Our research group runs trials of driverless earthmoving on building plots and in halls. We need a cabless, battery-electric tracked loader, steered by radio or by its own computer, to be built by a farm-machinery fabricator.

1. Quantity: one machine a year.
2. It lifts 1,374 kg from the ground and tips it over a truck side 2,200 mm high, with the bucket's edge at least 700 mm ahead of the tracks. Breakout force at the edge is 25 kN with the bucket flat.
3. With the tracks standing still and the load about 1.3 m up, it moves the load at least 650 mm forward or back. At the far end it still holds 600 kg.
4. Rated loads stay within 35 % of the tipping load (ISO 14397-1).
5. It works four hours on a charge at an average 15 kW. The traction supply is 450 V, to suit our test equipment. It recharges within 12 hours from a 240 V, 40 A outlet.
6. It drives at 8 km/h, climbs a 25 % ramp with an empty bucket, and clears the ground by 150 mm.
7. For transport it is at most 2,200 mm wide, 4,600 mm long, 1,800 mm high and 5,500 kg.
8. It takes attachments to ISO 24410 (face 1,120 mm wide, wedges 812 mm apart) and comes with a bucket.
9. It works outdoors in rain and mud. A torn line must not put oil on the ground.
10. It can be stopped from either side and by radio. The load stays up if power fails. A lift-arm support to ISO 10533 travels with the machine.
11. Parts and labour should stay near 300,000 euros. The fabricator has good welders but only a small milling machine, and there is no budget for patterns or press tools.

**Design reasoning**

**Close in to lift, far out to place**

Two needs pull against each other. The machine must lift 1,374 kg without tipping, and it must also move the load 650 mm while the tracks stand still. A plain arm on a fixed pivot clears the truck if it is 2.79 m long from pivot to bucket pin. But when it passes level it carries the load 1,590 mm ahead of the front idler, far too much for a machine of about 4.5 t. A telescopic arm would give the reach, but it wants long machined slideways, and the fabricator's mill is small.

I put the arm on a second stage instead: a link 910 mm between pivots, which leans 32° back and 18° forward. That carries the arm's pivot 749 mm fore and aft. For full payload the link stays right back while the arm passes level, then comes upright near the top. For reach it leans forward, and the controller lowers the permitted load.

With the link upright and the arm right up, the bucket pin stands 3,259 mm high. With the bucket fully dumped, 42° down, its edge is about 2,490 mm up and 830 mm ahead of the tracks.

Two counterweights go at the tail: a 160 × 900 × 150 mm bar of 170 kg, and a 360 × 880 × 90 mm slab of 224 kg under the rear slope. With the 550 kg battery, which also lies at the rear, I estimate a tipping load of 4,100 kg with the arm level and the link right back.

**Force without oil**

Hydraulic cylinders are the cheap answer: an 80 mm bore at 200 bar gives 100 kN. A burst hose then breaks need 9, so I use ball screws. The budget won't bear four separate developments, so all four drives (one on the link, two on the arm, one on the bucket) share one actuator, 1,245 mm closed with 705 mm of stroke. They differ only in motor, guard and stop tube.

A 3 : 1 spur train turns a 50 × 10 screw. At 86 % efficiency each newton metre gives 3 × 2π / 0.010 × 0.86 = 1,620 N. The 65 N m motors on link and arm therefore give 105 kN, and the 44 N m motor on the bucket gives 71 kN. The inverters cap all four at 90 N m, 145 kN, at most a third of the static rating of screw and thrust bearing. At 3,000 rpm the rod moves 166 mm/s.

At the top of the lift, with the link upright, the payload makes 13.5 kN × 2.58 m = 35 kN m about the arm's pivot, and the rods have a lever of 0.48 m: 36 kN each. Arm and bucket add about half again. With the link forward the controller lets the lever shrink to 0.38 m under load; I estimate 66 kN a rod there, still well inside 105 kN. At full length, taking the 65 × 53 mm rod as the whole 1,950 mm column, Euler's load is 266 kN.

Ball screws run back under load, so every motor has a spring brake. Its 80 N m holds 80 × 3 × 628 = 151 kN even without friction.

**Plate, tube and bar**

For one machine a casting pattern costs more than the part. Frame, link, arm, carrier and bucket are therefore S355 plate, laser cut and bent, with sawn sections and turned bosses, all welded. Pivot bores are line-bored after welding, so weld distortion doesn't reach the pins. Shim packs beside the hubs take up the rest. Cutting edge, liner and wear strips are 450 HB plate.

The arm has two 220 × 80 × 8 mm beams between pairs of 12 mm plates. Breakout at the edge, 2.45 m beyond the heel plates, puts up to 31 kN m on each beam. With a section modulus of 216 cm³ that is 143 MPa.

The link's foot is awkward. The track passes 9 mm outside it, so its pin can be held only from the hull side. If the lift drive on that side and half the link drive peak in line, 218 kN acts 45.5 mm outside the boss. The 45 mm pin used elsewhere would see about 1,120 MPa. A 70 mm pin in 42CrMo4 sees 297 MPa.

The milling machine shapes other pieces. The 748 mm tilt link doesn't fit it, so the link is laser cut and its bearing seats are ground. The gear case is wider than the vise, and is bonded to a plate for milling.

**Tracks**

I raise the sprocket to 575 mm and let the track form a triangle. A low sprocket in the rear idler's place would put the motors, which reach into the hull, through the hull's floor. Motor and 40 : 1 planetary drive are bought. At 5,000 rpm the sprocket makes 125 rpm, and 15 teeth of 86 mm give 9.7 km/h.

Rated torque of 2.2 kN m at a radius of 0.205 m gives 21.5 kN from both tracks. The 25 % ramp takes 10.7 kN, and rolling at 8 % about 3.5 kN. Peak torque makes 26 kN in a track, so up to 53 kN on the front idler; the tensioner's recoil spring is preloaded to 60 kN. Idlers and rollers run on bushes in oil behind metal face seals.

**Current, coolant and moving cables**

Four hours at 15 kW is 60 kWh, and the bought pack holds 62. It feeds six inverters through a distribution unit with two contactors. A 6.6 kW charger refills it in about 9.4 hours. One pumped loop cools inverters, charger and track motors. Satellite antennas, a rear radar and a forward camera serve the computer; an inclinometer reports to the safety controller.

Four robot cables climb to the arm: power and feedback for the tilt motor, and leads for lamps and camera. Tied tightly they would tear as the pivots turn, so each hangs in a free loop between clamps or clips on either side of a pivot. I estimate the 21 mm power cable's tightest moving bend at 97 mm, to be tested. That is 4.6 diameters, and moving power cables commonly need 7.5 or more, so the loop must grow or the cable get thinner before release.

**Building and servicing**

The welded hull gets its counterweights first, then computer and fuse box, because the track motors will cover them. Undercarriages, electronics tray, battery and cooling follow, then link, rear covers and three actuators. The arm comes in by crane, followed by tilt drive, rocker with lamps, cables, carrier and bucket.

For service the link goes right back, and the arm is let down onto a red channel strut laid over a lift rod. The strut is stowed on the counterweight. A socket at the tail feeds 24 V from outside, so the brakes can be lifted to tow or lower a dead machine.

**Against the brief**

- Quantity: one a year, met; nothing needs a pattern or a press tool.
- Truck side: met, about 2,490 mm high and 830 mm ahead, against 2,200 and 700.
- Payload and the 35 % rule: to be tested. By estimate 1,374 kg holds with the link right back, or with the load up to 1,100 mm ahead of the front idler. Beyond that the chart falls to 1,000 kg, then 680 kg.
- Breakout of 25 kN: to be tested. It needs an estimated 119 kN at the tilt screw, above its continuous rating but below its peak; how long the motor can hold that must be settled with its maker. Fully rolled back it falls to about 14 kN.
- Shift of the load: met, about 750 mm where 650 is asked. The 680 kg at the far end is to be tested.
- Four hours: 4.1 by capacity, to be tested; there is little reserve for ageing. A pack that has lost 4 % falls short, so either a larger one must go in, or you must tell me that four hours when new will do. The 450 V supply is met. Recharge in 9.4 hours is to be tested.
- Speed and ramp: met by calculation, with 9.7 km/h for 8, and 21.5 kN of pull for the 14.2 that ramp and rolling take. Clearance: met, 186 mm under the belly plates' screws (at least 150).
- Transport: met at 1,919 mm wide (limit 2,200), about 4,050 long (4,600) and 1,550 high (1,800) with the link back and bucket down. Mass is about 4,500 kg by estimate, to be weighed.
- ISO 24410: drawn to the given face, to be tested with other attachments.
- Oil: met for torn lines, since none carries oil; hoses carry coolant. Weather sealing is to be tested.
- Stops: a button each side and a radio stop are fitted, and the brakes hold the load; the functions are to be tested. The strut travels with the machine; its ISO 10533 load is to be tested.
- Price: not costed; a priced list of parts and hours must show whether it stays near 300,000 euros. The shared actuator, laser-cut weldments and bought track drives serve it.

Besides the power cable's bend, three tight spots stay open. With the link right forward and the arm right up, the link drive would need an estimated 136 kN, above its continuous 105 kN, so the controller keeps loads out of that corner; this limit has yet to be proved. The rocker plates are hollowed for their neighbours, and I estimate 265 MPa there at peak against a yield of 355; fatigue at the hollow must still be calculated. The link's foot pins are held from one side only, so the 15 mm side plates and the bosses' welds need a calculation for the same 218 kN.

design.py (build123d, millimetres) builds the pieces and their assembly, and ends with product, the parts list, where each made piece names the folder of its shop programs. Its other words: bodies: what moves as one, the first standing still; joins: how the copies of a body hold; joints: a tree, each at 0 in the pose drawn; loops: pins that close a linkage; couples: gears, screws, belts and cables; rolls: how it runs on the floor; springs: their two ends; cables: drawn only; order: each copy with the way it comes from, and how far; show: about six seconds of the product at work; along: threaded on before the wire is fixed; digs: goes into the ground; carries: the load of its use; yearly: how many are made in a year; spec: the ratings, loads, sizes and flows of such a product; drives: what moves each axis; tools: tool points with their payload. Part 1 of 6:

FILE: design.py
"""Cabless battery-electric tracked loader with a two-stage lift arm. It faces -x; its left side is -y."""
import math
from collections import namedtuple
from functools import cache

from build123d import *


Round = namedtuple("Round", "x y r")


def polar(radius, angle, centre=(0, 0)):
    return (centre[0] + radius * math.cos(math.radians(angle)), centre[1] + radius * math.sin(math.radians(angle)))


def heading(a, b):
    return math.degrees(math.atan2(b[1] - a[1], b[0] - a[0]))


def carried(point, origin, angle=0):
    """A point of a link, whose own axes stand at origin and are turned by angle, in the axes of its parent."""
    return polar(math.hypot(*point), heading((0, 0), point) + angle, origin)


def ring(count, radius, first=0):
    return [polar(radius, first + k * 360 / count) for k in range(count)]


def corners(x, y, centre=(0, 0)):
    return [(centre[0] + a * x, centre[1] + b * y) for a in (-1, 1) for b in (-1, 1)]


def height_on(a, b, x):
    return a[1] + (x - a[0]) * (b[1] - a[1]) / (b[0] - a[0])


# ---- Linkage. Side views are (x, z); angles run from +x toward +z.
LINK_PIVOT = (800, 510)  # behind the track
LINK_TOP, LINK_TUBE, LINK_EYE = (95, 905), (96, 695), (15, 590)  # from the link's pivot
LINK_BACK, LINK_FORWARD = 32, 18  # lean of the link
ARM_PIVOT, ARM_ANGLE = carried(LINK_TOP, LINK_PIVOT), -50  # the arm's own x runs back along its beams
ARM_EAR, ARM_TUBE, TILT_FOOT = (-660, 390), (-415, 290), (-568, 119)  # from the arm's pivot
HEAD_TUBE, ROCKER_SEAT, ARM_TIP = (-2340, -112), (-2190, -75), (-2760, -420)
ROCKER_PIVOT = carried(ROCKER_SEAT, ARM_PIVOT, ARM_ANGLE)
ROCKER_FRONT, ROCKER_REAR = polar(430, 115), polar(450, 46)  # behind the arm's head
BUCKET_PIVOT, BUCKET_ANGLE, BACK_LEAN = carried(ARM_TIP, ARM_PIVOT, ARM_ANGLE), 15, 17
CARRIER_ANGLE = BUCKET_ANGLE + BACK_LEAN  # the carrier's own z runs up its face
CARRIER_EYE, CARRIER_TUBE = (-58, 275), (-50, 88)  # behind the bucket
DUMP, ROLL_BACK = 27, 106  # turn of the bucket on the arm
LIFT_FOOT, LIFT_Y, REACH_FOOT = (-188, 475), 253, (-472, 492)  # under the hood
TILT_LINK_ENDS = carried(CARRIER_EYE, BUCKET_PIVOT, CARRIER_ANGLE), carried(ROCKER_FRONT, ROCKER_PIVOT)
TILT_LINK_L = math.dist(*TILT_LINK_ENDS)


def in_arm(point):
    return carried(point, ARM_PIVOT, ARM_ANGLE)


def reach_length(lean):
    """From pin to pin of the reach actuator, with the link leaning so far forward."""
    return math.dist(REACH_FOOT, carried(LINK_EYE, LINK_PIVOT, lean))


def tilt_length(turn):
    """From pin to pin of the tilt actuator, with the bucket turned so far on the arm."""
    eye = carried(CARRIER_EYE, BUCKET_PIVOT, CARRIER_ANGLE + turn)
    span, crank = math.dist(ROCKER_PIVOT, eye), math.hypot(*ROCKER_FRONT)
    swing = heading(ROCKER_PIVOT, eye) - math.degrees(math.acos((crank**2 + span**2 - TILT_LINK_L**2) / (2 * crank * span))) - heading((0, 0), ROCKER_FRONT)
    return math.dist(in_arm(TILT_FOOT), carried(ROCKER_REAR, ROCKER_PIVOT, swing))


# ---- Pivots: one size of pin, boss and bush but for the link's foot
BORE, PIN_D, LUG_T, LUG_R = 45, 44.8, 12, 55
BOSS_D, BOSS_SPIGOT, COLLAR, KEEPER_AT, SPOT = 80, 70, 28, 14, 1.5
WELD_PLAY, SOCKET_PLAY = 0.4, 0.2  # of a boss or tube in a cut hole, and in a turned socket
BOSS_HOLE, SLEEVE_L = BOSS_SPIGOT + WELD_PLAY, 96
BUSH_D, BUSH_L, BUSH_FLANGE, END_PLAY = 55, 40, 3, 0.5
HUB_D, HUB_L = 90, 120
SHIM_T = 3  # each side of a hub, made up to suit: it takes up what the weldments stray
BALL_D, BALL_W, EYE_T = 68, 32, 25  # ISO 12240-1 spherical plain bearing GE45
BALL_SEAT = BALL_D - 0.05
EYE_GAP, HUB_GAP = BALL_W / 2 + END_PLAY, HUB_L / 2 + BUSH_FLANGE + END_PLAY + SHIM_T  # half the room in a fork
PIN_PROUD, NIPPLE, LARGE_NIPPLE = 1, (10, 1), (16, 1.5)  # threads; the long pins need the large one for their deep grease way
FOOT_BORE, FOOT_PIN_D, FOOT_BUSH_D, FOOT_BUSH_L, FOOT_HUB_D, FOOT_HUB_L = 70, 69.8, 80, 32, 110, 78
FOOT_BOSS_D, FOOT_COLLAR, FOOT_SPIGOT_L, FOOT_KEEPER_AT = 130, 50, 20.5, 20
TAP_DRILL = {3: 2.5, 4: 3.3, 5: 4.2, 6: 5, 8: 6.8, 10: 8.5, 12: 10.2, 16: 14, 20: 17.5}
PITCH = {3: 0.5, 4: 0.7, 5: 0.8, 6: 1, 8: 1.25, 10: 1.5, 12: 1.75, 16: 2, 20: 2.5}
CLEAR = {3: 3.4, 4: 4.5, 5: 5.5, 6: 6.6, 8: 9, 10: 11, 12: 13.5, 16: 17.5, 20: 22}

# ---- Main frame
FRAME_Y, NOSE_Y, SIDE_T, SIDE_BEND = 450, 352, 15, 45
INSIDE_Y, NOSE_INSIDE_Y = FRAME_Y - SIDE_T, NOSE_Y - SIDE_T
BELLY, FLOOR_T, WALL_T, WALL_BEND = 200, 12, 10, 24
FLOOR = BELLY + FLOOR_T
FLARE = (-600, -410)  # where the sides widen from the nose to the tub
NOSE = [(-855, FLOOR), (-838, 316), (-715, 350), (-648, 565), (-490, 607)]
REAR = [(900, BELLY), (1290, 490), (1480, 490), (1480, 1125)]
REAR_X, DECK_Z = REAR[-1][0], 880
SIDE_TOP = [(900, DECK_Z), (620, 840), (0, 725), (-290, height_on(*NOSE[3:], -290))]
FRONT_RIB_X, RIB_X, RIB_H, BULKHEAD_X = -392, -66, 130, 600
BAY_WALL_H, BAY_DUCTS, BAY_DUCT_Z, BAY_SCREWS = 220, (-360, -126, 360), 372, [(y, 417) for y in (-126, 126)]  # the cross rib is the front wall of the electronics bay
DRAINS = [(-760, -200), (-760, 200), (560, 0), (840, 0)]
COVER_T, COVER_BEND, TAB_T, TAB_L, TAB_W, TAB_HOLE = 3, 5, 8, 42, 40, 26
HOOD_FACE_SCREWS = [(178, 312), (88, 160)]  # up from the ledge, from the middle
HOOD_TAB_X = (-492, -340)
DECK = [(RIB_X - COVER_T, 403), (RIB_X - COVER_T, FLOOR + BAY_WALL_H + 5), (60, 590), (610, 773)]  # its front laps over the cross rib
LID = [(616, 775), (880, DECK_Z), (REAR_X - WALL_T - 3, DECK_Z)]
DECK_TAB_X, LID_TAB_X = (120, 545), (740, 960, 1130, 1435)
TAIL_Y, CHEEK_T = 400, 6
TAIL = [(REAR_X, 830), (1790, 1020), (1790, 1095), (REAR_X, 1125)]
TAIL_TAB_X = (1530, 1620)
TOW_Y, TOW_T = 30, 20
WEIGHT, WEIGHT_Z, WEIGHT_BOLT_Z, WEIGHT_BOLT_Y, WEIGHT_THREAD = (160, 900, 150), 530, 565, (-330, -110, 110, 330), 36
STRUT_L, STRUT_T, STRUT_BEND, STRUT_GAP, STRUT_DEPTH, STRUT_SADDLE, STRUT_KEEPER = 760, 6, 10, 76, 38, 31, (-38, 50)  # lift-arm support to ISO 10533, from the gland to the middle of the pin
STRUT_LEGS, STRUT_NOTCH = 50, (32, 12)  # past the rod's axis; round the rod end's eye
STRUT_AT, STRUT_BOLTS, STRUT_THREAD = 50, (-250, 250), (12, 20)  # it is stowed on the counterweight
BELLY_WEIGHT, BELLY_WEIGHT_AT, BELLY_WEIGHT_BOLTS = (360, 880, 90), 295, corners(110, 300)  # up the rear slope, behind the tracks
HATCH, HATCH_AT, HATCH_SCREWS = (330, 240), [(x, y) for x in (-230, 275) for y in (-128, 128)], corners(140, 70)
PACK_FEET, PACK_SEAT_Z, PACK_Y, ISOLATOR_H = [(x, y) for x in (680, 1370) for y in (-402, 402)], 600, 370, 14
MARKER_Y, MARKER_SCREWS = 305, (-28, 28)

# ---- Undercarriage
TRACK_Y, TRACK_W, TRACK_PITCH, TRACK_LINKS, TREAD_BARS = 745, 400, 86, 50, 75
CARCASS, TREAD, CORD = 28, 22, 14  # the cords lie CORD out from the running face
IDLER_R, WHEEL_T, ROLLER_R, WHEEL_HUB_D, WHEEL_SHOULDER_D = 165, 40, 75, 110, 120
JOURNAL_D, AXLE_COLLAR, WHEEL_SEAL = BORE - 0.08, (65, 15), (90, 13)  # collar and face seal: diameter, width
AXLE_COLLAR_BORE, WHEEL_GAP, WHEEL_PLAY = JOURNAL_D - 0.05, 2, 0.2
SEAL_GRIP, SEAL_SHOULDER = 0.08, 4
SEAL_ROOM = AXLE_COLLAR[1] + WHEEL_PLAY + BUSH_FLANGE - WHEEL_GAP
FRONT_IDLER, REAR_IDLER = [(x, CARCASS + TREAD + IDLER_R) for x in (-788, 665)]
ROLLERS = [(-465 + k * 270, CARCASS + TREAD + ROLLER_R) for k in range(4)]
SPROCKET, SPROCKET_TEETH, TOOTH_H = (400, 575), 15, 18
SPROCKET_R = round(SPROCKET_TEETH * TRACK_PITCH / math.tau) - CORD
RAIL_T, RAIL_GAP, YOKE_T, YOKE_PLAY = 12, 200, 12, 1
YOKE_HALF = RAIL_GAP / 2 - YOKE_PLAY - YOKE_T  # half the room between its arms
RAIL_Y = TRACK_Y - RAIL_GAP / 2 - RAIL_T  # inboard face of the inner plate
RAIL_TOP = [(-606, 328), (-230, 335), (150, 378)]
TENSION_Z, YOKE_X, TENSION_L, TENSION_D, TENSION_SPIGOT, TENSION_SEAT_T, VALVE_AT = 265, -590, 330, 100, 24, 40, 76
SLIDE_BLOCK, SLIDE_PLAY, TAKE_UP, SLACKEN = (56, 44, 15), 0.8, 20, 50  # the grease cylinder moves the front idler forward and back by so much
OUTRIGGER, OUTRIGGER_AT, PAD_T, PAD_BOLTS = (150, 100, 8), [(-230, 282), (130, 282)], 20, corners(108, 42)
OUTRIGGER_L = RAIL_Y - FRAME_Y - PAD_T
DRIVE_SPIGOT, DRIVE_BOLTS, MOTOR_BOLTS = 230, ring(8, 137, 22.5), ring(4, 98, 45)
DRIVE_HUB_D, SPROCKET_BOLTS, DRIVE_RATIO = 205, ring(8, 127, 22.5), 40
DRIVE_MOTOR_D, DRIVE_MOTOR_L, DRIVE_NECK = 220, 250, 45
DRIVE_PLUGS, DRIVE_PORTS = {"motor": (36, (0, -50)), "feedback": (20, (0, 50))}, {"upper": (60, 0), "lower": (-60, 0)}
HOUSING_D, HOUSING_WALL, HOUSING_FLANGE_D, HOUSING_BOLTS, DRIVE_EAR_R = 324, 10, 410, ring(8, 185), 172  # behind the track

# ---- Link
LINK_Y, LINK_W, STRIP_T, STRIP_BEND, STRIP_INSET = 466, 70, 8, 18, 5
LINK_FRONT = [(160, 965), (55, 965), (-105, 655), (-105, -45), (-45, -105)]
LINK_REAR = [(45, -105), (105, -45), (105, 560), (185, 680), (195, 900)]
LINK_TUBE_D, LINK_TUBE_WALL, LINK_TUBE_L = 127, 30, 1088

# ---- Arm, in its own axes
ARM_Y, BEAM, BEAM_X, BEAM_LOW = 395, (220, 80, 8), (-2130, -700), -68
BEAM_HIGH, ARM_EDGE, TIP_R = BEAM_LOW + BEAM[0], BEAM_LOW - 6, 62
ARM_INSIDE_Y, ARM_OUTSIDE_Y = ARM_Y - BEAM[1] / 2 - LUG_T, ARM_Y + BEAM[1] / 2 + LUG_T
KNEE = [(-2115, ARM_EDGE, 40), (-2075, ARM_EDGE), (-1886, 96, 15), (-1893, 160, 5), (-2205, 182), (-2419, 189, 25)]
HEEL_FRONT, HEEL_BACK = [(-1133, 192, 25), (-1139, 99, 50), (-834, ARM_EDGE)], (-194, 228, 60)
HEEL_WINDOW, BEAM_HOLE, BEAM_HOLE_D = [(-1060, 135, 22), (-885, -10, 18), (-750, 135, 22)], (-928, 66), 14
HEAD_TUBE_D, HEAD_TUBE_WALL, HEAD_TUBE_L = 150, 15, 924
ARM_TUBE_D, ARM_TUBE_WALL, ARM_TUBE_L, BEAM_L = 114.3, 25, 2 * ARM_INSIDE_Y, BEAM_X[1] - BEAM_X[0]
SIDE_LAMP, SIDE_LAMP_SCREWS, HEEL_DUCT, KNEE_DUCT, HEEL_SLOT = (-367, 53), (-80, 80), (-335, 175), (-2492, -30), (-370, -220)

# ---- Rocker and lamp head
ROCKER_RELIEF = (265, 250, 60)  # the rear edge is hollowed close under its eye, for the tilt rod's end and jam nut
PLATFORM, PLATFORM_AT, PLATFORM_T = (150, 220), (225, 420), 8
HEAD_SCREWS, HEAD_LEAD, POD_X, POD_DEPTH, SHELL = corners(32, 80, (18, 0)), (-10, 50), -45, 95, 5
POD = [(62, 205), (165, 84), (240, 76), (332, 110), (324, 215), (240, 255)]  # (y, z) from the platform
POD_CENTRE, BEZEL_T, BEZEL_W, LENS_T, LAMP_SEAT = (222, 165), 4, 16, 3, 45
LAMP_EARS = [(0, -52), (0, 52)]
SENSOR_Z, SENSOR_D = 205, 40

# ---- Carrier, in its own axes; its face is that of ISO 24410
FACE_X, FACE_T, FACE_Y, FACE_W, FACE_LOW, FACE_APEX, HOOK_ANGLE = -120, 10, 310, 250, -28, 430, 45
CARRIER_TUBE_D, CARRIER_TUBE_WALL, CARRIER_TUBE_L = 114.3, 25, 2 * (ARM_Y - HUB_GAP - LUG_T)
STOP_PAD_T, STOP_PAD_Z, STOP_PAD_OVERRUN = 25, (150, 220), 1  # the pads land on the knee plates so many degrees past the full roll-back
LATCH_Y, LATCH_X, LATCH_D, LATCH_STEM, GUIDE, GUIDE_Z = 406, -92, 25, 14, (36, 60, 40), (-20, 230)
LATCH_SHOULDER, LATCH_LIFT, SPRING_D, SPRING_WIRE, STEM_HOLE = 110, 42, 25, 2, LATCH_STEM + 0.5
HANDLE, REST_FROM, REST_LIFT, REST_LIP = (53, 24, 8), 34, 38, 3  # lifted and turned inboard, the handle lies behind the lip of its rest

# ---- Bucket, in its own axes with the floor level
BUCKET_W, BUCKET_SIDE_T, BUCKET_T, BUCKET_FLOOR, BUCKET_TOP, HEEL_R = 1880, 8, 6, -145, 436, 50
EDGE, EDGE_X, WEAR_T = (150, 1904, 16), -990, 10
EDGE_BEVELS = [(7, -30), (8.5, 12)]  # height and angle; the lower one spares the upper one some depth
BUCKET_LIP, BUCKET_BROW = (-965, -20), (-411, BUCKET_TOP + 6)
WEAR_STRIP, WEAR_Y, STEP_Y, SHELF_T = (680, 100), (-840, -420, 0, 420, 840), (-185, 185), 12
LINER_T, LINER_LAP, LINER_RISE, LINER_RIB_X, LINER_RIB_Y = 5, 60, 42, (-770, -190), (-630, -315, 0, 315, 630)  # with the floor it makes a wedge-shaped box
LINER_TABS, LINER_TAB_L, LINER_TAB_PLAY, LINER_UP_BACK = (220, 420, 620), 60, 3, 110  # the tabs from the liner's front edge
CUTTER_BOLTS = [(-935, -62), (-903, -62)]
BUCKET_INSIDE_Y = BUCKET_W / 2 - BUCKET_SIDE_T

# ---- Ball screw actuator: z from its foot pin along the rod, x toward the motor
CLOSED, LEAD, SCREW_D, SCREW_END, SCREW_COLLAR = 1245, 10, 50, 1063, (62, 8)
MODULE, PINION_TEETH, IDLER_TEETH, WHEEL_TEETH, BACKLASH = 2.5, 22, 23, 66, 0.15
IDLER_X = MODULE * (WHEEL_TEETH + IDLER_TEETH) / 2
MOTOR_X = IDLER_X + MODULE * (IDLER_TEETH + PINION_TEETH) / 2
END_Z, CASE_Z, GEAR_Z, GEAR_W, POCKET_Z, THRUST_Z, MOTOR_Z, CASE_TOP = 61, 86, 104, 30, 137, 139, 162, 196
CASE_HALF, CASE_NOSE, CASE_NOSE_HALF, CASE_STEP, CASE_R, GEAR_ROOM = 95, 241, 71, 88, 14, 2.5
THRUST_D, THRUST_BORE, THRUST_W, THRUST_RING_W, THRUST_WASHER_D, THRUST_SHOULDER = 110, 50, 82, 25, 95, 97  # ZARN50110
THRUST_RING_Z = THRUST_Z + (THRUST_W - THRUST_RING_W) / 2
END_SCREWS, BARREL_SCREWS, CASE_DOWEL = corners(72, 72) + [(220, -52), (220, 52)], ring(8, 69, 22.5), (165, 58)
SERVO_L, LONG_SERVO_L = 335, 400  # the long one lies under a guard
SERVO_AF, SERVO_PILOT, SERVO_PILOT_H, SERVO_SHAFT, SHAFT_HOLE = 142, 130, 3.5, 32, 64  # IEC 60072 flange F165, shaft 32 x 58
SERVO_SCREWS = [carried(at, (MOTOR_X, 0)) for at in ring(4, 165 / 2, 45)]
WHEEL_BORE, WHEEL_KEY, PINION_KEY, AXLE_D, NEEDLE_D, DOWEL_D = 36, (10, 21.3), (10, 19.3), 20, 26, 10  # keyways to DIN 6885: width, depth from the axis
AXLE_L, AXLE_DEPTH, AXLE_SEAT_DEPTH = 75, 12, 15  # the idler's axle is shut in between blind holes in end plate and case
NEEDLE_SEAT, PINION_BORE, AXLE_HOLE, DOWEL_HOLE = NEEDLE_D - 0.03, SERVO_SHAFT - 0.03, AXLE_D + 0.05, DOWEL_D + 0.3
BARREL_D, BARREL_BORE, FLANGE_D, FLANGE_BORE, FLANGE_T, BARREL_SOCKET = 105, 90, 160, 98, 25, 6
RETAINER_T, RETAINER_BORE, RETAINER_GAP, SPIGOT = 33, 66, 0.2, 3  # it stands off the case, so that its screws clamp the bearing
FLANGE_Z = CASE_TOP + RETAINER_T
BARREL_Z = FLANGE_Z + FLANGE_T - BARREL_SOCKET
GLAND_Z, GLAND_END, GLAND_SPIGOT, GUIDE_D, SCRAPER_D, SCRAPER_W = 1108, 1153, 10, 72, 77, 10
BARREL_L, NUT_D = GLAND_Z - BARREL_Z, 84
NUT_KEY, NUT_KEY_R, KEY_PLAY = (10, 12, 56), 38, 0.3  # two keys in the nut run in keyways along the barrel, and keep it from turning
NUT_KEYWAYS = (2 * (NUT_KEY_R + NUT_KEY[0] + KEY_PLAY), NUT_KEY[1] + KEY_PLAY)
NUT_NIPPLE_ANGLE, BREATHER_Z, BREATHER_THREAD, SPANNER_HOLE, SPANNER_Z = 120, 10, (12, 1.5, 12), 7, 26
ROD_D, ROD_BORE, NUT_Z, NUT_L, NUT_NOSE, CARRIER_L, ROD_SOCKET = 65, 53, 245, 100, (64, 2, 24), 38, 8  # threads: diameter, pitch, length
ROD_END_THREAD, ROD_END_NECK, JAM_NUT_H, PLUG_COLLAR, PLUG_L, BUFFER_T = (42, 3, 72), 62, 21, 10, 52, 10
ROD_END_STAND = ROD_END_NECK + 1 + JAM_NUT_H  # from the plug to the middle of the eye
ROD_L = CLOSED - ROD_END_STAND - PLUG_COLLAR - (NUT_Z + NUT_L + CARRIER_L - ROD_SOCKET)
FULLY_OUT, STOP_TUBE = CLOSED + GLAND_Z - GLAND_SPIGOT - BUFFER_T - (NUT_Z + NUT_L + CARRIER_L), (88.9, 8)
STOP_TUBE_L = {"reach": math.floor(FULLY_OUT - reach_length(-LINK_BACK)), "tilt": math.floor(FULLY_OUT - tilt_length(DUMP))}  # they bring the upper buffer to the end of the range
GUARD_T, GUARD_X, GUARD_Z, GUARD_TIP, GUARD_POSTS, POST_L = 2, 275, (180, 616), (86, 811), (283, 443), 35
GUARD_STAY_T, GUARD_STAY_X, GUARD_STAY_SCREWS = 8, 228, [(186, -12), (186, 12)]
SERVO_PLUGS = [(MOTOR_X - 25, -30), (MOTOR_X - 25, 30)]

# ---- Electrics
TRAY, TRAY_AT, TRAY_T, BOBBIN_H = (630, 636), (275, 0), 6, 20
TRAY_Z, TRAY_MOUNTS = FLOOR + BOBBIN_H + TRAY_T, corners(210, 302, TRAY_AT)
TRAY_X = (65, 275, 485)
Unit = namedtuple("Unit", "length width height plug sockets ports", defaults=({},))


def socket_row(pitch, y, *names):
    return {name: ((k - (len(names) - 1) / 2) * pitch, y) for k, name in enumerate(names)}


MOTORS = ("left lift", "reach", "left track", "right lift", "tilt", "right track")
INVERTER = Unit(196, 150, 95, 26, socket_row(52, -42, "motor", "feedback", "supply") | socket_row(0, 0, "24 V") | socket_row(40, 42, "bus ahead", "bus behind"), socket_row(120, 42, "ahead", "behind"))
DISTRIBUTOR = Unit(196, 200, 130, 26, socket_row(36, -70, *MOTORS[:3], "minus") | socket_row(36, 0, "charger", "safety", "coils") | socket_row(36, 70, *MOTORS[3:], "plus"))
CHARGER = Unit(196, 200, 100, 26, socket_row(38, 0, "24 V", "bus", "supply", "mains"), {"left": (-60, -62), "right": (-60, 62)})
COMPUTER = Unit(220, 96, 70, 18, socket_row(40, 20, "camera", "left antenna", "middle antenna", "right antenna") | socket_row(40, -20, "bus", "24 V", "radar"))
SAFETY = Unit(200, 96, 60, 16, socket_row(30, 20, "torque off", "bus", "contactors", "24 V") | socket_row(30, -20, "left stop", "right stop", "left radio", "right radio", "inclinometer"))
SMALL_BATTERY = Unit(220, 96, 150, 26, socket_row(100, 0, "charge", "load"))
FUSE_BOX = Unit(220, 96, 70, 18, socket_row(30, -20, *MOTORS) | socket_row(30, 20, "battery", "controller", "safety", "computer", "key", "service"))
BARB_D, EARTH_AT = 12, {"tray": (540, -300), "strap": (565, -360), "mains": (578, 400)}
UNIT_FOOT, SOCKET_H = 8, 22
INVERTER_AT = dict(zip(MOTORS, [(x, y) for y in (-200, 200) for x in TRAY_X]))
CONTROLLER_AT, CHARGER_AT, DISTRIBUTOR_AT = [(x, 0) for x in TRAY_X]
BESIDE_TRAY_Y = 372
SAFETY_AT, INCLINOMETER_AT, COMPUTER_AT = [(x, -BESIDE_TRAY_Y) for x in (70, 218, 375)]
SMALL_BATTERY_AT, FUSE_BOX_AT = [(x, BESIDE_TRAY_Y) for x in (140, 375)]
INCLINOMETER_SCREWS, INCLINOMETER_H = [(0, -32), (0, 32)], 30
BOX, BOX_WALL, BOX_FLOOR, BOX_EAR, BOX_LID_T = (146, 202, 50), 13, 12, 20, 5
SEAL_CORD, SEAL_GROOVE, SEAL_LAND = 2.5, (3, 2), 3.5  # the O-ring is squeezed by a fifth
BOX_FEET, BOX_LID_SCREWS, BOX_VENT = corners(55, 111), [(x, y) for x in (-68.5, 0, 68.5) for y in (-96.5, 0, 96.5) if x or y], (48, 0)
VENT_THREAD = (8, 1.25, 7)
BOX_GLANDS = (socket_row(24, 72, "supply", "right marker", "lamps", "right fan", "coils") | socket_row(48, 36, "battery", "charger") | socket_row(48, -36, "computer", "pump")
              | socket_row(24, -72, "left marker", "safety", "inverters", "left fan"))
BOARD, BOARD_T, BOARD_SCREWS, BOARD_POST = (116, 130), 1.6, corners(53, 60), 10
PLUG_Y, PLUG_PITCH = BOARD[1] / 2 - 10, 5.08
POWER_PLUGS, SIGNAL_PLUGS = {"supply": -44, "lamps": -14, "fans": 3, "pump": 20, "coils": 37}, {"bus": -28, "inverters": -6, "safety": 35}  # along the board's two ends
PLUG_POLES = dict.fromkeys(POWER_PLUGS, 2) | {"bus": 3, "inverters": 3, "safety": 5}
RADIATOR, RADIATOR_Z, RADIATOR_SCREWS, FAN_Y, FAN_SCREWS = (440, 170, 45), 1015, corners(232, 60), (-105, 105), corners(72, 72)
PUMP_AT, TANK_AT, WALL_UNIT_SCREWS = (-320, 1000), (320, 1015), [(0, -62), (0, 62)]  # (y, z) on the rear wall
RADIATOR_PORTS, PUMP_INLET, PUMP_OUTLET, TANK_OUTLET = {"pump": (-203, -15), "return": (203, -45), "tank": (203, 45)}, 128, (87, 62, -55), (-28, 176)
Duct = namedtuple("Duct", "length width plate")  # a cable way, with a grommet round its edge
DUCTS = {"Deck": Duct(64, 34, COVER_T), "Wall": Duct(90, 30, WALL_T), "Bulkhead": Duct(80, 44, LUG_T), "Slot": Duct(HEEL_SLOT[1] - HEEL_SLOT[0], 42, STRIP_T),
         "Heel": Duct(0, 36, LUG_T), "Knee": Duct(34, 34, LUG_T), "Platform": Duct(0, 20, PLATFORM_T)}
GROMMET_T, GROMMET_LIP = 2, 4
SERVO_POWER, SERVO_FEEDBACK, LAMP_LEAD, CAMERA_LEAD = 21, 16, 7, 6
LANES = {SERVO_POWER: -26, SERVO_FEEDBACK: 0, LAMP_LEAD: 20, CAMERA_LEAD: 32}  # the arm's four cables lie side by side, so that all bend alike
CABLE_GUIDE, LID_GUIDE_AT, LID_GUIDE_ANGLE = (40, 124), (720, 270), 30  # on the battery cover it points outboard
LINK_GUIDE_Y, LINK_GUIDE_ANGLE, ARM_GUIDE_Y, ARM_GUIDE_ANGLE = 130, 180, 122, 290  # the angles run round the cross tubes
CLAMP, CLAMP_BITE, CLAMP_FLARE, CLAMP_SCREWS = (30, 120, 20), 0.3, (5, 1.5), [(0, -46), (0, 46)]  # one jaw; it presses so far into each cable
CLAMP_PEGS, CLAMP_KEY, PEG_HOLE, PEG_PLAY, PEG_H = [(0, -22), (0, 22)], (8, 53), 8, 0.6, 2.5  # pegs on a jaw's back, and between the two jaws
CLIP_D, CLIP_W, CLIP_WALL, CLIP_T, CLIP_REACH = 14, 15, 2.5, 2, 19  # rubber-lined clip to DIN 3016-1, with an M6 hole
CLIP_EYE = (CLIP_REACH, CLIP_T - CLIP_WALL - CLIP_D / 2)  # (y, z) from the top of its post
CLIP_POST_D, CLIP_POST_L, LONG_CLIP_POST_L, CLIP_THREAD = 16, 25, 86, (6, 10)
HEEL_CLIP, HEEL_CLIP_ANGLE, AXIS_CLIP_Y, ROCKER_CLIP_R = (-220, 50), 200, 270, 270
STOP_AT, STOP_BOX = (1415, 255), (70, 96, 92)  # the buttons lie over 100 clear of the link at every lean (ISO 13854)
GNSS_AT, RADIO_AT, RADAR_Z, KEY_Y, SERVICE_Y, PUCK_SCREWS = (1700, 325), (270, 1075), 1058, 200, -200, [(0, -24), (0, 24)]


# ======== Sketches and features that the pieces share
def contour(*nodes):
    """A face through corners (x, y), rounded corners (x, y, radius) and circles, Round(x, y, r), that its sides touch."""
    if sum(a[0] * b[1] - b[0] * a[1] for a, b in zip(nodes, nodes[1:] + nodes[:1])) < -1e-6:
        nodes = nodes[::-1]
    sides = []
    for a, b in zip(nodes, nodes[1:] + nodes[:1]):
        ra, rb = (n.r if isinstance(n, Round) else 0 for n in (a, b))
        out = heading(a, b) - math.degrees(math.acos((ra - rb) / math.dist(a[:2], b[:2])))
        sides.append([Vector(polar(ra, out, a)), Vector(polar(rb, out, b))])
    ways = [(b - a).normalized() for a, b in sides]
    for k, node in enumerate(nodes):
        if len(node) == 3 and not isinstance(node, Round):
            back = node[2] * math.tan(math.radians(ways[k - 1].get_angle(ways[k]) / 2))
            sides[k - 1][1] -= ways[k - 1] * back
            sides[k][0] += ways[k] * back
    edges = []
    for k, (a, b) in enumerate(sides):
        if (a - sides[k - 1][1]).length > 1e-6:
            edges.append(Edge.make_tangent_arc(sides[k - 1][1], ways[k - 1], a))
        if (b - a).length > 1e-6:
            edges.append(Edge.make_line(a, b))
    return Face(Wire(edges))


def disc(diameter, centre=(0, 0)):
    return Face(Wire.make_circle(diameter / 2, Plane((*centre, 0))))


def discs(diameter, centres):
    return [disc(diameter, centre) for centre in centres]


def oblong(length, width, radius=0, centre=(0, 0)):
    points = corners(length / 2, width / 2, centre)
    return contour(*[(*points[k], radius) if radius else points[k] for k in (0, 2, 3, 1)])


def slot(a, b, width):
    return contour(Round(*a, width / 2), Round(*b, width / 2))


def duct(name, centre=(0, 0), angle=0, more=0):
    length, width, _ = DUCTS[name]
    return slot(*[polar(hand * length / 2, angle, centre) for hand in (-1, 1)], width + more) if length else disc(width + more, centre)


def blank(outline, *holes):
    return Face(outline.outer_wire(), [hole.outer_wire() for hole in holes])


def rounded(points, radius):
    return [(*p, radius) for p in points]


def beside(path, distance):
    """The path moved to its left."""
    ways = [heading(a, b) for a, b in zip(path, path[1:])]
    turns = [0] + [(b - a + 180) % 360 - 180 for a, b in zip(ways, ways[1:])] + [0]
    return [polar(distance / math.cos(math.radians(turn / 2)), way + turn / 2 + 90, p) for p, way, turn in zip(path, ways[:1] + ways, turns)]


def inset(loop, distance):
    return beside([loop[-1], *loop, loop[0]], distance)[1:-1]


def band(path, thickness, radius):
    """The section of a bent strip that lies to the left of the path."""
    left = [(heading(b, c) - heading(a, b)) % 360 < 180 for a, b, c in zip(path, path[1:], path[2:])]
    other = beside(path, thickness)
    near = [path[0], *[(*p, radius + thickness * k) for p, k in zip(path[1:], left)], path[-1]]
    far = [other[0], *[(*p, radius + thickness * (not k)) for p, k in zip(other[1:], left)], other[-1]]
    return contour(*near, *far[::-1])


def half_section(*points):
    """(radius, z) points, to revolve about z."""
    return Plane.XZ * contour(*points)


def tube_section(outside, bore, low, high, chamfer=1):
    r, R, c = bore / 2, outside / 2, chamfer
    return half_section((r + c, low), (R - c, low), (R, low + c), (R, high - c), (R - c, high), (r + c, high), (r, high - c), (r, low + c))


def rod(diameter, low, high, centre=(0, 0)):
    return Solid.make_cylinder(diameter / 2, high - low, Plane((*centre, low)))


def prism(face, low, high):
    return Solid.extrude(Pos(0, 0, low) * face, (0, 0, high - low))


def drilled(diameter, depth, point=0.18):
    """A blind hole down from z = 0, with the drill's point: 0.18 diameters at 140 degrees, 0.3 at 118."""
    return Solid.revolve(half_section((0, 0), (diameter / 2, 0), (diameter / 2, -depth), (0, -depth - point * diameter)), 360, Axis.Z)


def tapped(d, depth):
    """A blind tapped hole down from z = 0, drilled three pitches deeper."""
    r, deep = TAP_DRILL[d] / 2, depth + 3 * PITCH[d]
    return Solid.revolve(half_section((0, 0), (d / 2, 0), (d / 2, -depth), (r, -depth), (r, -deep), (0, -deep - 0.36 * r)), 360, Axis.Z)


def cut(tool, places=(Location(),)):
    add([place * one for place in places for one in (tool if isinstance(tool, list) else [tool])], mode=Mode.SUBTRACT)


def on(points, z=0, flip=False):
    return [Pos(x, y, z) * Rot(180 * flip, 0, 0) for x, y in points]


def facing(origin, way, x_dir=None):
    return Location(Plane(origin=origin, x_dir=x_dir, z_dir=way))


def folded(panels, thickness, radius):
    """Sheet metal through flat panels, each a loop of corners on the outer face, anticlockwise seen from outside. Panels that share a side are joined by a bend."""
    loops = [[Vector(p) for p in loop] for loop in panels]
    normals = [sum((a.cross(b) for a, b in zip(loop, loop[1:] + loop[:1])), Vector()).normalized() for loop in loops]
    faces, bends, solids = [Face(Wire.make_polygon(loop)) for loop in loops], [], []
    for i, loop in enumerate(loops):
        for a, b in zip(loop, loop[1:] + loop[:1]):
            for j in range(i + 1, len(loops)):
                if a in loops[j] and b in loops[j]:
                    way, angle = (b - a).normalized(), normals[i].get_angle(normals[j])
                    convex = normals[i].cross(normals[j]).dot(way) > 0
                    back = (radius + thickness * convex) * math.tan(math.radians(angle / 2))
                    starts = [a + normals[i].cross(way) * back, a - normals[j].cross(way) * back]
                    for k, start in zip((i, j), starts):
                        end, wide = way * 4 * back, start - a
                        faces[k] = faces[k].cut(Face(Wire.make_polygon([a - end - wide, b + end - wide, b + end + wide, a - end + wide]))).faces()[0]
                    bends.append((i, j, way, angle, convex, starts))
    for i, j, way, angle, convex, starts in bends:
        spans = [sorted((Vector(v) - start).dot(way) for v in faces[k].vertices() if (Vector(v) - start).cross(way).length < 1e-4) for k, start in zip((i, j), starts)]
        a, b = starts[0] + way * max(s[0] for s in spans), starts[0] + way * min(s[-1] for s in spans)
        inward = normals[i] * -thickness
        axis = Axis(a - normals[i] * (radius + thickness), way) if convex else Axis(a + normals[i] * radius, -way)
        solids.append(Solid.revolve(Face(Wire.make_polygon([a, b, b + inward, a + inward])), angle, axis))
    solids += [Solid.extrude(face, normal * -thickness) for face, normal in zip(faces, normals)]
    return solids[0].fuse(*solids[1:], tol=1e-4).solid()


def strip_panels(path, half_width):
    """Panels for a sheet of one width along a side-view path, with the metal to the path's left."""
    return [[(a[0], -half_width, a[1]), (a[0], half_width, a[1]), (b[0], half_width, b[1]), (b[0], -half_width, b[1])] for a, b in zip(path, path[1:])]


def on_panel(a, b, along, y=0, lift=0):
    """A place on the side-view line from a to b, whose z points to the line's left."""
    angle = heading(a, b)
    x, z = polar(lift, angle + 90, polar(along, angle, a))
    return Pos(x, y, z) * Rot(0, -angle, 0)


def over(a, b, x, y=0, lift=0):
    return on_panel(a, b, (x - a[0]) / math.cos(math.radians(heading(a, b))), y, lift)


def gear_outline(teeth):
    """Involute teeth of 20 degrees, with a tooth on +x."""
    pitch = MODULE * teeth / 2
    base, tip, root = pitch * math.cos(math.radians(20)), pitch + MODULE, pitch - 1.25 * MODULE
    involute = lambda r: math.degrees(math.tan(math.acos(base / r)) - math.acos(base / r))
    half = lambda r: 90 / teeth - math.degrees(BACKLASH / 2 / pitch) + involute(pitch) - involute(max(r, base))
    radii = [max(base, root) + (tip - max(base, root)) * k / 4 for k in range(5)]
    edges = []
    for middle in (k * 360 / teeth for k in range(teeth)):
        for hand in (-1, 1):
            edges.append(Edge.make_spline([Vector(polar(r, middle + hand * half(r))) for r in radii]))
            if root < base:
                edges.append(Edge.make_line(polar(root, middle + hand * half(root)), polar(base, middle + hand * half(root))))
        edges.append(Edge.make_three_point_arc(*[polar(tip, middle + k * half(tip)) for k in (-1, 0, 1)]))
        edges.append(Edge.make_three_point_arc(*[polar(root, middle + a) for a in (half(root), 180 / teeth, 360 / teeth - half(root))]))
    return Face(Wire.combine(edges)[0])


def keyway(key, low, high, play=0):
    return prism(oblong(key[1] - play, key[0], centre=((key[1] - play) / 2, 0)), low, high)


def box_section(width, height, wall):
    return blank(oblong(width, height, 2 * wall), oblong(width - 2 * wall, height - 2 * wall, wall))


def tube(diameter, wall, length):
    with BuildPart() as p:
        with BuildSketch():
            Circle(diameter / 2)
            Circle(diameter / 2 - wall, mode=Mode.SUBTRACT)
        extrude(amount=length)
    return p.part


def screw(standard, d, length):
    """A hexagon bolt, cap screw or button head screw; the shank points down from z = 0."""
    across, high = {"ISO4017": {12: (18, 7.5), 16: (24, 10), 20: (30, 12.5)},
                    "ISO4762": {3: (5.5, 3), 4: (7, 4), 5: (8.5, 5), 6: (10, 6), 8: (13, 8), 10: (16, 10), 12: (18, 12), 16: (24, 16)},
                    "ISO7380": {4: (7.6, 2.2), 6: (10.5, 3.3), 8: (14, 4.4), 10: (17.5, 5.5)}}[standard][d]
    r, R = d / 2, across / 2
    head = {"ISO4017": [(r, 0), (0, 0)], "ISO4762": [(r, 0), (R, 0), (R, 0.9 * high), (0.88 * R, high), (0, high)],
            "ISO7380": [(r, 0), (R, 0), (R, 0.15 * high), (0.9 * R, 0.4 * high), (0.42 * R, high), (0, high)]}[standard]
    with BuildPart() as p:
        revolve(half_section((0, -length), (r - 0.5, -length), (r, 0.5 - length), *head), Axis.Z)
        with BuildSketch(Plane.XY.offset(0 if standard == "ISO4017" else high)):
            RegularPolygon({"ISO4017": R, "ISO4762": 0.41 * d, "ISO7380": 0.3 * d}[standard], 6, major_radius=False)
        extrude(amount=high) if standard == "ISO4017" else extrude(amount=-0.55 * high, mode=Mode.SUBTRACT)
    return p.part


# ======== Pivots
def boss_section():
    """The spigot goes down through the lug, the collar stands on it."""
    r, s, R = BORE / 2, BOSS_SPIGOT / 2, BOSS_D / 2
    return half_section((r + 1, -LUG_T), (s - 1, -LUG_T), (s, 1 - LUG_T), (s, 0), (R, 0), (R, COLLAR - 2), (R - 2, COLLAR), (r + 1, COLLAR), (r, COLLAR - 1), (r, 1 - LUG_T))


def keeper_hole(outside, d, z):
    """Across a collar: a spot face and a clear hole on +x, the thread on -x."""
    across = facing((outside / 2, 0, z), (1, 0, 0))
    return [across * rod(1.5 * d + 3, -SPOT, 1), across * rod(CLEAR[d], -outside / 2, 0), across * rod(d, -outside - 1, 0)]


def make_plain_boss():
    with BuildPart() as p:
        revolve(boss_section(), Axis.Z)
    return p.part


def make_keeper_boss():
    with BuildPart() as p:
        revolve(boss_section(), Axis.Z)
        cut(keeper_hole(BOSS_D, 10, COLLAR - KEEPER_AT))
    return p.part


def make_pin_sleeve():
    with BuildPart() as p:
        revolve(tube_section(BOSS_D, BORE, 0, SLEEVE_L), Axis.Z)
    return p.part


def make_pivot_hub():
    with BuildPart() as p:
        revolve(tube_section(HUB_D, BUSH_D, -HUB_L / 2, HUB_L / 2), Axis.Z)
    return p.part


def make_link_hub():
    with BuildPart() as p:
        revolve(tube_section(FOOT_HUB_D, FOOT_BUSH_D, -FOOT_HUB_L / 2, FOOT_HUB_L / 2), Axis.Z)
    return p.part


def make_link_pivot_boss():
    r, s, R = FOOT_BORE / 2, FOOT_HUB_D / 2, FOOT_BOSS_D / 2
    with BuildPart() as p:
        revolve(half_section((r + 1, -FOOT_SPIGOT_L), (s - 1, -FOOT_SPIGOT_L), (s, 1 - FOOT_SPIGOT_L), (s, 0), (R, 0), (R, FOOT_COLLAR - 2), (R - 2, FOOT_COLLAR),
                             (r + 1, FOOT_COLLAR), (r, FOOT_COLLAR - 1), (r, 1 - FOOT_SPIGOT_L)), Axis.Z)
        cut(keeper_hole(FOOT_BOSS_D, 16, FOOT_COLLAR - FOOT_KEEPER_AT))
    return p.part


Pin = namedtuple("Pin", "length keeper grease nipple")  # the keeper's hole from z = 0; the grease outlet from the other end, in the middle of the eye or between the bushes
FORK_WALL, SLEEVE_WALL, FOOT_HEAD, FOOT_HEAD_T = LUG_T + COLLAR + PIN_PROUD, SLEEVE_L + PIN_PROUD, 88, 7
EYE_PIN = Pin(2 * (EYE_GAP + FORK_WALL), KEEPER_AT + PIN_PROUD, EYE_GAP + FORK_WALL, NIPPLE)
HUB_PIN = Pin(2 * (HUB_GAP + FORK_WALL), KEEPER_AT + PIN_PROUD, HUB_GAP + FORK_WALL, LARGE_NIPPLE)
ARM_PIN = Pin(2 * HUB_GAP + FORK_WALL + SLEEVE_WALL, KEEPER_AT + PIN_PROUD, HUB_GAP + SLEEVE_WALL, LARGE_NIPPLE)
EAR_PIN = Pin(2 * EYE_GAP + FORK_WALL + SLEEVE_WALL, FORK_WALL - KEEPER_AT, EYE_GAP + SLEEVE_WALL, LARGE_NIPPLE)
FOOT_GAP = FOOT_HUB_L / 2 + BUSH_FLANGE + END_PLAY + SHIM_T
FOOT_PIN_GRIP = PIN_PROUD + FOOT_COLLAR + FOOT_SPIGOT_L + 2 * FOOT_GAP
FOOT_PIN = Pin(FOOT_PIN_GRIP + FOOT_HEAD_T, FOOT_KEEPER_AT + PIN_PROUD, FOOT_GAP + FOOT_HEAD_T, NIPPLE)
GREASE_OUTLET, NIPPLE_DEPTH = 5, 10


def pin_holes(sizes, diameter, keeper):
    """The keeper's hole, the nipple's thread, the grease way and its outlet."""
    d, pitch = sizes.nipple
    return [facing((0, 0, sizes.keeper), (1, 0, 0)) * rod(CLEAR[keeper], -diameter, diameter), Pos(0, 0, sizes.length) * drilled(d - pitch, sizes.grease + 3),
            rod(d, sizes.length - NIPPLE_DEPTH, sizes.length), facing((0, 0, sizes.length - sizes.grease), (1, 0, 0)) * rod(GREASE_OUTLET, 0, diameter)]


def pin(sizes):
    r = PIN_D / 2
    with BuildPart() as p:
        revolve(half_section((0, 0), (r - 2, 0), (r, 4), (r, sizes.length - 1), (r - 1, sizes.length), (0, sizes.length)), Axis.Z)
        cut(pin_holes(sizes, PIN_D, 10))
    return p.part


def make_eye_pin():
    return pin(EYE_PIN)


def make_hub_pin():
    return pin(HUB_PIN)


def make_arm_pin():
    return pin(ARM_PIN)


def make_ear_pin():
    return pin(EAR_PIN)


def make_link_pivot_pin():
    r, R, end = FOOT_PIN_D / 2, FOOT_HEAD / 2, FOOT_PIN.length
    with BuildPart() as p:
        revolve(half_section((0, 0), (r - 2, 0), (r, 4), (r, FOOT_PIN_GRIP), (R, FOOT_PIN_GRIP), (R, end - 1), (R - 1, end), (0, end)), Axis.Z)
        cut(pin_holes(FOOT_PIN, FOOT_PIN_D, 16))
    return p.part


def flanged_bush(bore, outside, length):
    with BuildPart() as p:
        revolve(half_section((bore / 2, -length), (outside / 2 - 0.5, -length), (outside / 2, 1 - length), (outside / 2, 0), (outside / 2 + 5, 0), (outside / 2 + 5, BUSH_FLANGE), (bore / 2, BUSH_FLANGE)), Axis.Z)
    return p.part


def make_bush():
    return flanged_bush(BORE, BUSH_D, BUSH_L)


def make_link_bush():
    return flanged_bush(FOOT_BORE, FOOT_BUSH_D, FOOT_BUSH_L)


def make_spherical_bearing():
    with BuildPart() as p:
        revolve(tube_section(BALL_D, BORE + 6, -EYE_T / 2, EYE_T / 2), Axis.Z)
        revolve(tube_section(BORE + 10, BORE, -BALL_W / 2, BALL_W / 2, 0.6), Axis.Z)
    return p.part


def grease_nipple(thread):
    r = thread[0] / 2
    with BuildPart() as p:
        revolve(half_section((0, -6), (r, -6), (r, 0), (2.5, 4), (2.5, 7), (3.25, 8.5), (2, 11), (0, 11)), Axis.Z)
        with BuildSketch():
            RegularPolygon(r + 0.5, 6, major_radius=False)
        extrude(amount=4)
    return p.part


def shim_pack(bore, outside):
    return tube(outside, (outside - bore) / 2, SHIM_T)


# ======== Main frame
def hood_z(x):
    return height_on(*NOSE[3:], x)


def make_left_side_plate():
    flare = [(FLARE[0], -NOSE_Y), (FLARE[1], -FRAME_Y)]
    folds = [[(x, y, BELLY), (x, y, hood_z(x) - 4)] for x, y in flare]
    tub = [(x, -FRAME_Y, z) for x, z in (*REAR[:3], (REAR_X, DECK_Z), *SIDE_TOP[:-1], (SIDE_TOP[-1][0], SIDE_TOP[-1][1] - 4))]
    nose = [(x, -NOSE_Y, z) for x, z in ((NOSE[3][0] + 3, NOSE[3][1] - 4), (NOSE[2][0] + 2, NOSE[2][1]), NOSE[1], (NOSE[0][0] - 2, BELLY))]
    holes = [disc(FOOT_HUB_D + WELD_PLAY, LINK_PIVOT), disc(DRIVE_SPIGOT + 10, SPROCKET), *[disc(CLEAR[20], carried(b, at)) for at in OUTRIGGER_AT for b in PAD_BOLTS]]
    holes += [disc(16, carried(b, SPROCKET)) for b in HOUSING_BOLTS]
    with BuildPart() as p:
        add(folded([[folds[1][0], *tub, folds[1][1]], [folds[0][0], folds[1][0], folds[1][1], folds[0][1]], [folds[0][0], folds[0][1], *nose]], SIDE_T, SIDE_BEND))
        cut([prism(hole, INSIDE_Y - 1, FRAME_Y + 1) for hole in holes], [Location(Plane.XZ)])
    return p.part


def make_right_side_plate():
    with BuildPart() as p:
        add(mirror(make_left_side_plate(), Plane.XZ, mode=Mode.PRIVATE))
    return p.part


def unit_feet(unit, at=(0, 0)):
    return corners(unit.length / 2 - 9, unit.width / 2 - 20, at)


FLOOR_UNITS = {"Safety controller": (SAFETY, SAFETY_AT), "Autonomy computer": (COMPUTER, COMPUTER_AT), "Control battery": (SMALL_BATTERY, SMALL_BATTERY_AT), "Fuse box": (FUSE_BOX, FUSE_BOX_AT)}
INCLINOMETER_FEET = [carried(s, INCLINOMETER_AT) for s in INCLINOMETER_SCREWS]
FLARE_INSIDE = beside([(NOSE[0][0], -NOSE_Y), (FLARE[0], -NOSE_Y), (FLARE[1], -FRAME_Y), (REAR[0][0], -FRAME_Y)], SIDE_T)


def make_floor():
    left = [FLARE_INSIDE[0], (*FLARE_INSIDE[1], SIDE_BEND + SIDE_T), (*FLARE_INSIDE[2], SIDE_BEND), (REAR[0][0] - 6, -INSIDE_Y)]
    hatches = [oblong(HATCH[0] - 80, HATCH[1] - 80, 30, at) for at in HATCH_AT] + [disc(10, carried(s, at)) for at in HATCH_AT for s in HATCH_SCREWS]
    threads = discs(8, TRAY_MOUNTS) + discs(6, [*[foot for unit in FLOOR_UNITS.values() for foot in unit_feet(*unit)], *INCLINOMETER_FEET, EARTH_AT["strap"], EARTH_AT["mains"]])
    with BuildPart() as p:
        extrude(blank(contour(*left, *[(n[0], -n[1], *n[2:]) for n in left[::-1]]), *hatches, *threads, *discs(25, DRAINS)), FLOOR_T)
    return p.part


def make_belly_plate():
    """It comes off to clean out the tub, and has two drain holes."""
    with BuildPart() as p:
        extrude(blank(oblong(*HATCH, 25), *discs(CLEAR[10], HATCH_SCREWS), *discs(12, [(0, -70), (0, 70)])), STRIP_T)
    return p.part


HOOD_FACE_PLACES = [on_panel(*NOSE[2:4], up, hand * y) for up, y in HOOD_FACE_SCREWS for hand in (-1, 1)] + [on_panel(*NOSE[2:4], HOOD_FACE_SCREWS[1][0])]
MARKER_PLACES = [on_panel(*NOSE[1:3], math.dist(*NOSE[1:3]) / 2 + 2, hand * MARKER_Y) for hand in (-1, 1)]
NOSE_FOOT = polar(WALL_T / math.tan(math.radians(heading(*NOSE[:2]))), heading(*NOSE[:2]), NOSE[0])  # the plate stands on its inner edge

def make_nose_plate():
    with BuildPart() as p:
        add(folded(strip_panels([*NOSE[:0:-1], NOSE_FOOT], NOSE_INSIDE_Y), WALL_T, WALL_BEND))
        cut(rod(8, -WALL_T - 1, 1), HOOD_FACE_PLACES)
        cut(prism(oblong(140, 240, 30), -WALL_T - 1, 1), [on_panel(*NOSE[3:], math.dist(*NOSE[3:]))])
        cut([rod(6, -WALL_T - 1, 1, (x, 0)) for x in MARKER_SCREWS] + [rod(12, -WALL_T - 1, 1)], MARKER_PLACES)
    return p.part


def on_rear_wall(y, z, inside=False):
    return facing((REAR_X - WALL_T * inside, y, z), (-1 if inside else 1, 0, 0), (0, 1, 0))


WALL_DUCT, BULKHEAD_DUCT, DECK_DUCT = (320, 858), (398, 670), (560, 200)  # cable ways: (y, z) in the walls, (x, y) in the deck
UNDER_SLOPE = on_panel(*REAR[:2], BELLY_WEIGHT_AT)


def make_rear_plate():
    panels = strip_panels(REAR, INSIDE_Y)
    tower = [(INSIDE_Y, DECK_Z), (TAIL_Y + 10, DECK_Z + 25), (TAIL_Y + 10, REAR[-1][1])]
    panels[-1][2:] = [(REAR_X, y, z) for y, z in tower] + [(REAR_X, -y, z) for y, z in tower[::-1]]
    vents = [slot((y, RADIATOR_Z - 60), (y, RADIATOR_Z + 60), 11) for y in range(-176, 177, 22)]
    threads = [(y, z + RADIATOR_Z) for y, z in RADIATOR_SCREWS] + [carried(s, at) for at in (PUMP_AT, TANK_AT) for s in WALL_UNIT_SCREWS]
    holes = discs(CLEAR[20], [(y, WEIGHT_BOLT_Z) for y in WEIGHT_BOLT_Y]) + discs(6, threads) + discs(CLEAR[12], [(hand * RADIO_AT[0], RADIO_AT[1]) for hand in (-1, 1)])
    with BuildPart() as p:
        add(folded(panels, WALL_T, WALL_BEND))
        cut([prism(hole, -WALL_T - 1, 1) for hole in vents + holes + [duct("Wall", (hand * WALL_DUCT[0], WALL_DUCT[1])) for hand in (-1, 1)]], [on_rear_wall(0, 0)])
        cut(rod(CLEAR[20], -1, WALL_T + 1), [UNDER_SLOPE * spot for spot in on(BELLY_WEIGHT_BOLTS)])
    return p.part


def make_cross_rib():
    ducts = [duct("Bulkhead", (y, BAY_DUCT_Z - FLOOR)) for y in BAY_DUCTS]
    with BuildPart() as p:
        extrude(blank(oblong(2 * INSIDE_Y, BAY_WALL_H, centre=(0, BAY_WALL_H / 2)), *ducts, *discs(8, [(y, z - FLOOR) for y, z in BAY_SCREWS])), LUG_T)
    return p.part


def make_front_rib():
    """From a reach lug to the wall: it carries the toes of the lift lugs."""
    with BuildPart() as p:
        extrude(oblong(INSIDE_Y - EYE_GAP - LUG_T, RIB_H, centre=(0, RIB_H / 2)), LUG_T)
    return p.part


def make_bulkhead():
    with BuildPart() as p:
        extrude(blank(oblong(2 * INSIDE_Y, 540, centre=(0, 270)), oblong(520, 260, 50, (0, 300)), *[duct("Bulkhead", (hand * BULKHEAD_DUCT[0], BULKHEAD_DUCT[1] - FLOOR), 90) for hand in (-1, 1)]), LUG_T)
    return p.part


def foot_lug(foot, *toe):
    """A beam on the floor under an actuator's foot pin, from the cross rib to the next member ahead; toe is its front end, from the top down."""
    heel = [(RIB_X, FLOOR), (RIB_X, FLOOR + 110), (min(RIB_X - 30, foot[0] + 100), FLOOR + 130, 30)]
    with BuildPart() as p:
        extrude(Pos(-foot[0], -foot[1]) * blank(contour(*heel, Round(*foot, LUG_R), *toe), disc(BOSS_HOLE, foot)), LUG_T)
    return p.part


def make_lift_foot_lug():
    return foot_lug(LIFT_FOOT, (FRONT_RIB_X + LUG_T, FLOOR + 120), (FRONT_RIB_X + LUG_T, FLOOR))


def make_reach_foot_lug():
    inside = [p[::-1] for p in beside(NOSE[:2], -WALL_T)]
    return foot_lug(REACH_FOOT, (-690, 335, 60), (-805, 303), *[(height_on(*inside, z), z) for z in (285, FLOOR)])


def make_tow_lug():
    with BuildPart() as p:
        extrude(blank(contour((0, 12), (0, 85), Round(-42, 40, 34)), disc(32, (-42, 40))), TOW_T)
    return p.part


def make_cover_tab():
    with BuildPart() as p:
        extrude(blank(contour((-TAB_W / 2, TAB_HOLE), (-TAB_W / 2, TAB_HOLE - TAB_L, 8), (TAB_W / 2, TAB_HOLE - TAB_L, 8), (TAB_W / 2, TAB_HOLE)), disc(8)), -TAB_T)
    return p.part


def make_battery_seat():
    back = INSIDE_Y - PACK_FEET[1][1]
    with BuildPart() as p:
        extrude(blank(contour((-55, back), (-30, -27, 10), (30, -27, 10), (55, back)), disc(12)), -PAD_T)
    return p.part


def make_tail_cheek():
    with BuildPart() as p:
        extrude(contour(TAIL[0], *rounded(TAIL[1:3], COVER_BEND + 3), TAIL[3]), CHEEK_T)
    return p.part


STRUT_SEATS = on([(STRUT_AT, y) for y in STRUT_BOLTS], WEIGHT[2] / 2)


def make_counterweight():
    with BuildPart() as p:
        Box(*WEIGHT, align=(Align.MIN, Align.CENTER, Align.CENTER))
        cut(tapped(20, WEIGHT_THREAD), [facing((0, y, WEIGHT_BOLT_Z - WEIGHT_Z), (-1, 0, 0)) for y in WEIGHT_BOLT_Y])
        cut(tapped(*STRUT_THREAD), STRUT_SEATS)
    return p.part


def make_service_strut():
    """It is laid over a lift rod, between the gland and the bosses of the rod's pin; a screw across it keeps it there."""
    half, back, length = STRUT_GAP / 2 + STRUT_T, STRUT_DEPTH + STRUT_T, STRUT_L - STRUT_SADDLE
    keeper = facing((STRUT_KEEPER[0], 0, STRUT_KEEPER[1]), (0, 1, 0))
    with BuildPart() as p:
        extrude(band([(-STRUT_LEGS, -half), (back, -half), (back, half), (-STRUT_LEGS, half)], STRUT_T, STRUT_BEND), length, (0, 0, 1))
        cut(facing((0, 0, STRUT_L), (0, 1, 0)) * rod(BOSS_D + 1, -half, half))
        cut(prism(oblong(2 * back + 2, STRUT_NOTCH[0]), length - STRUT_NOTCH[1], length))
        cut([keeper * rod(CLEAR[10], 0, half), keeper * rod(10, -half, 0)])
        cut(rod(CLEAR[STRUT_THREAD[0]], 0, back), [facing((0, 0, length / 2 + y), (1, 0, 0)) for y in STRUT_BOLTS])
    return p.part


def make_belly_weight():
    with BuildPart() as p:
        Box(*BELLY_WEIGHT, align=(Align.CENTER, Align.CENTER, Align.MAX))
        cut(tapped(20, WEIGHT_THREAD), on(BELLY_WEIGHT_BOLTS))
    return p.part
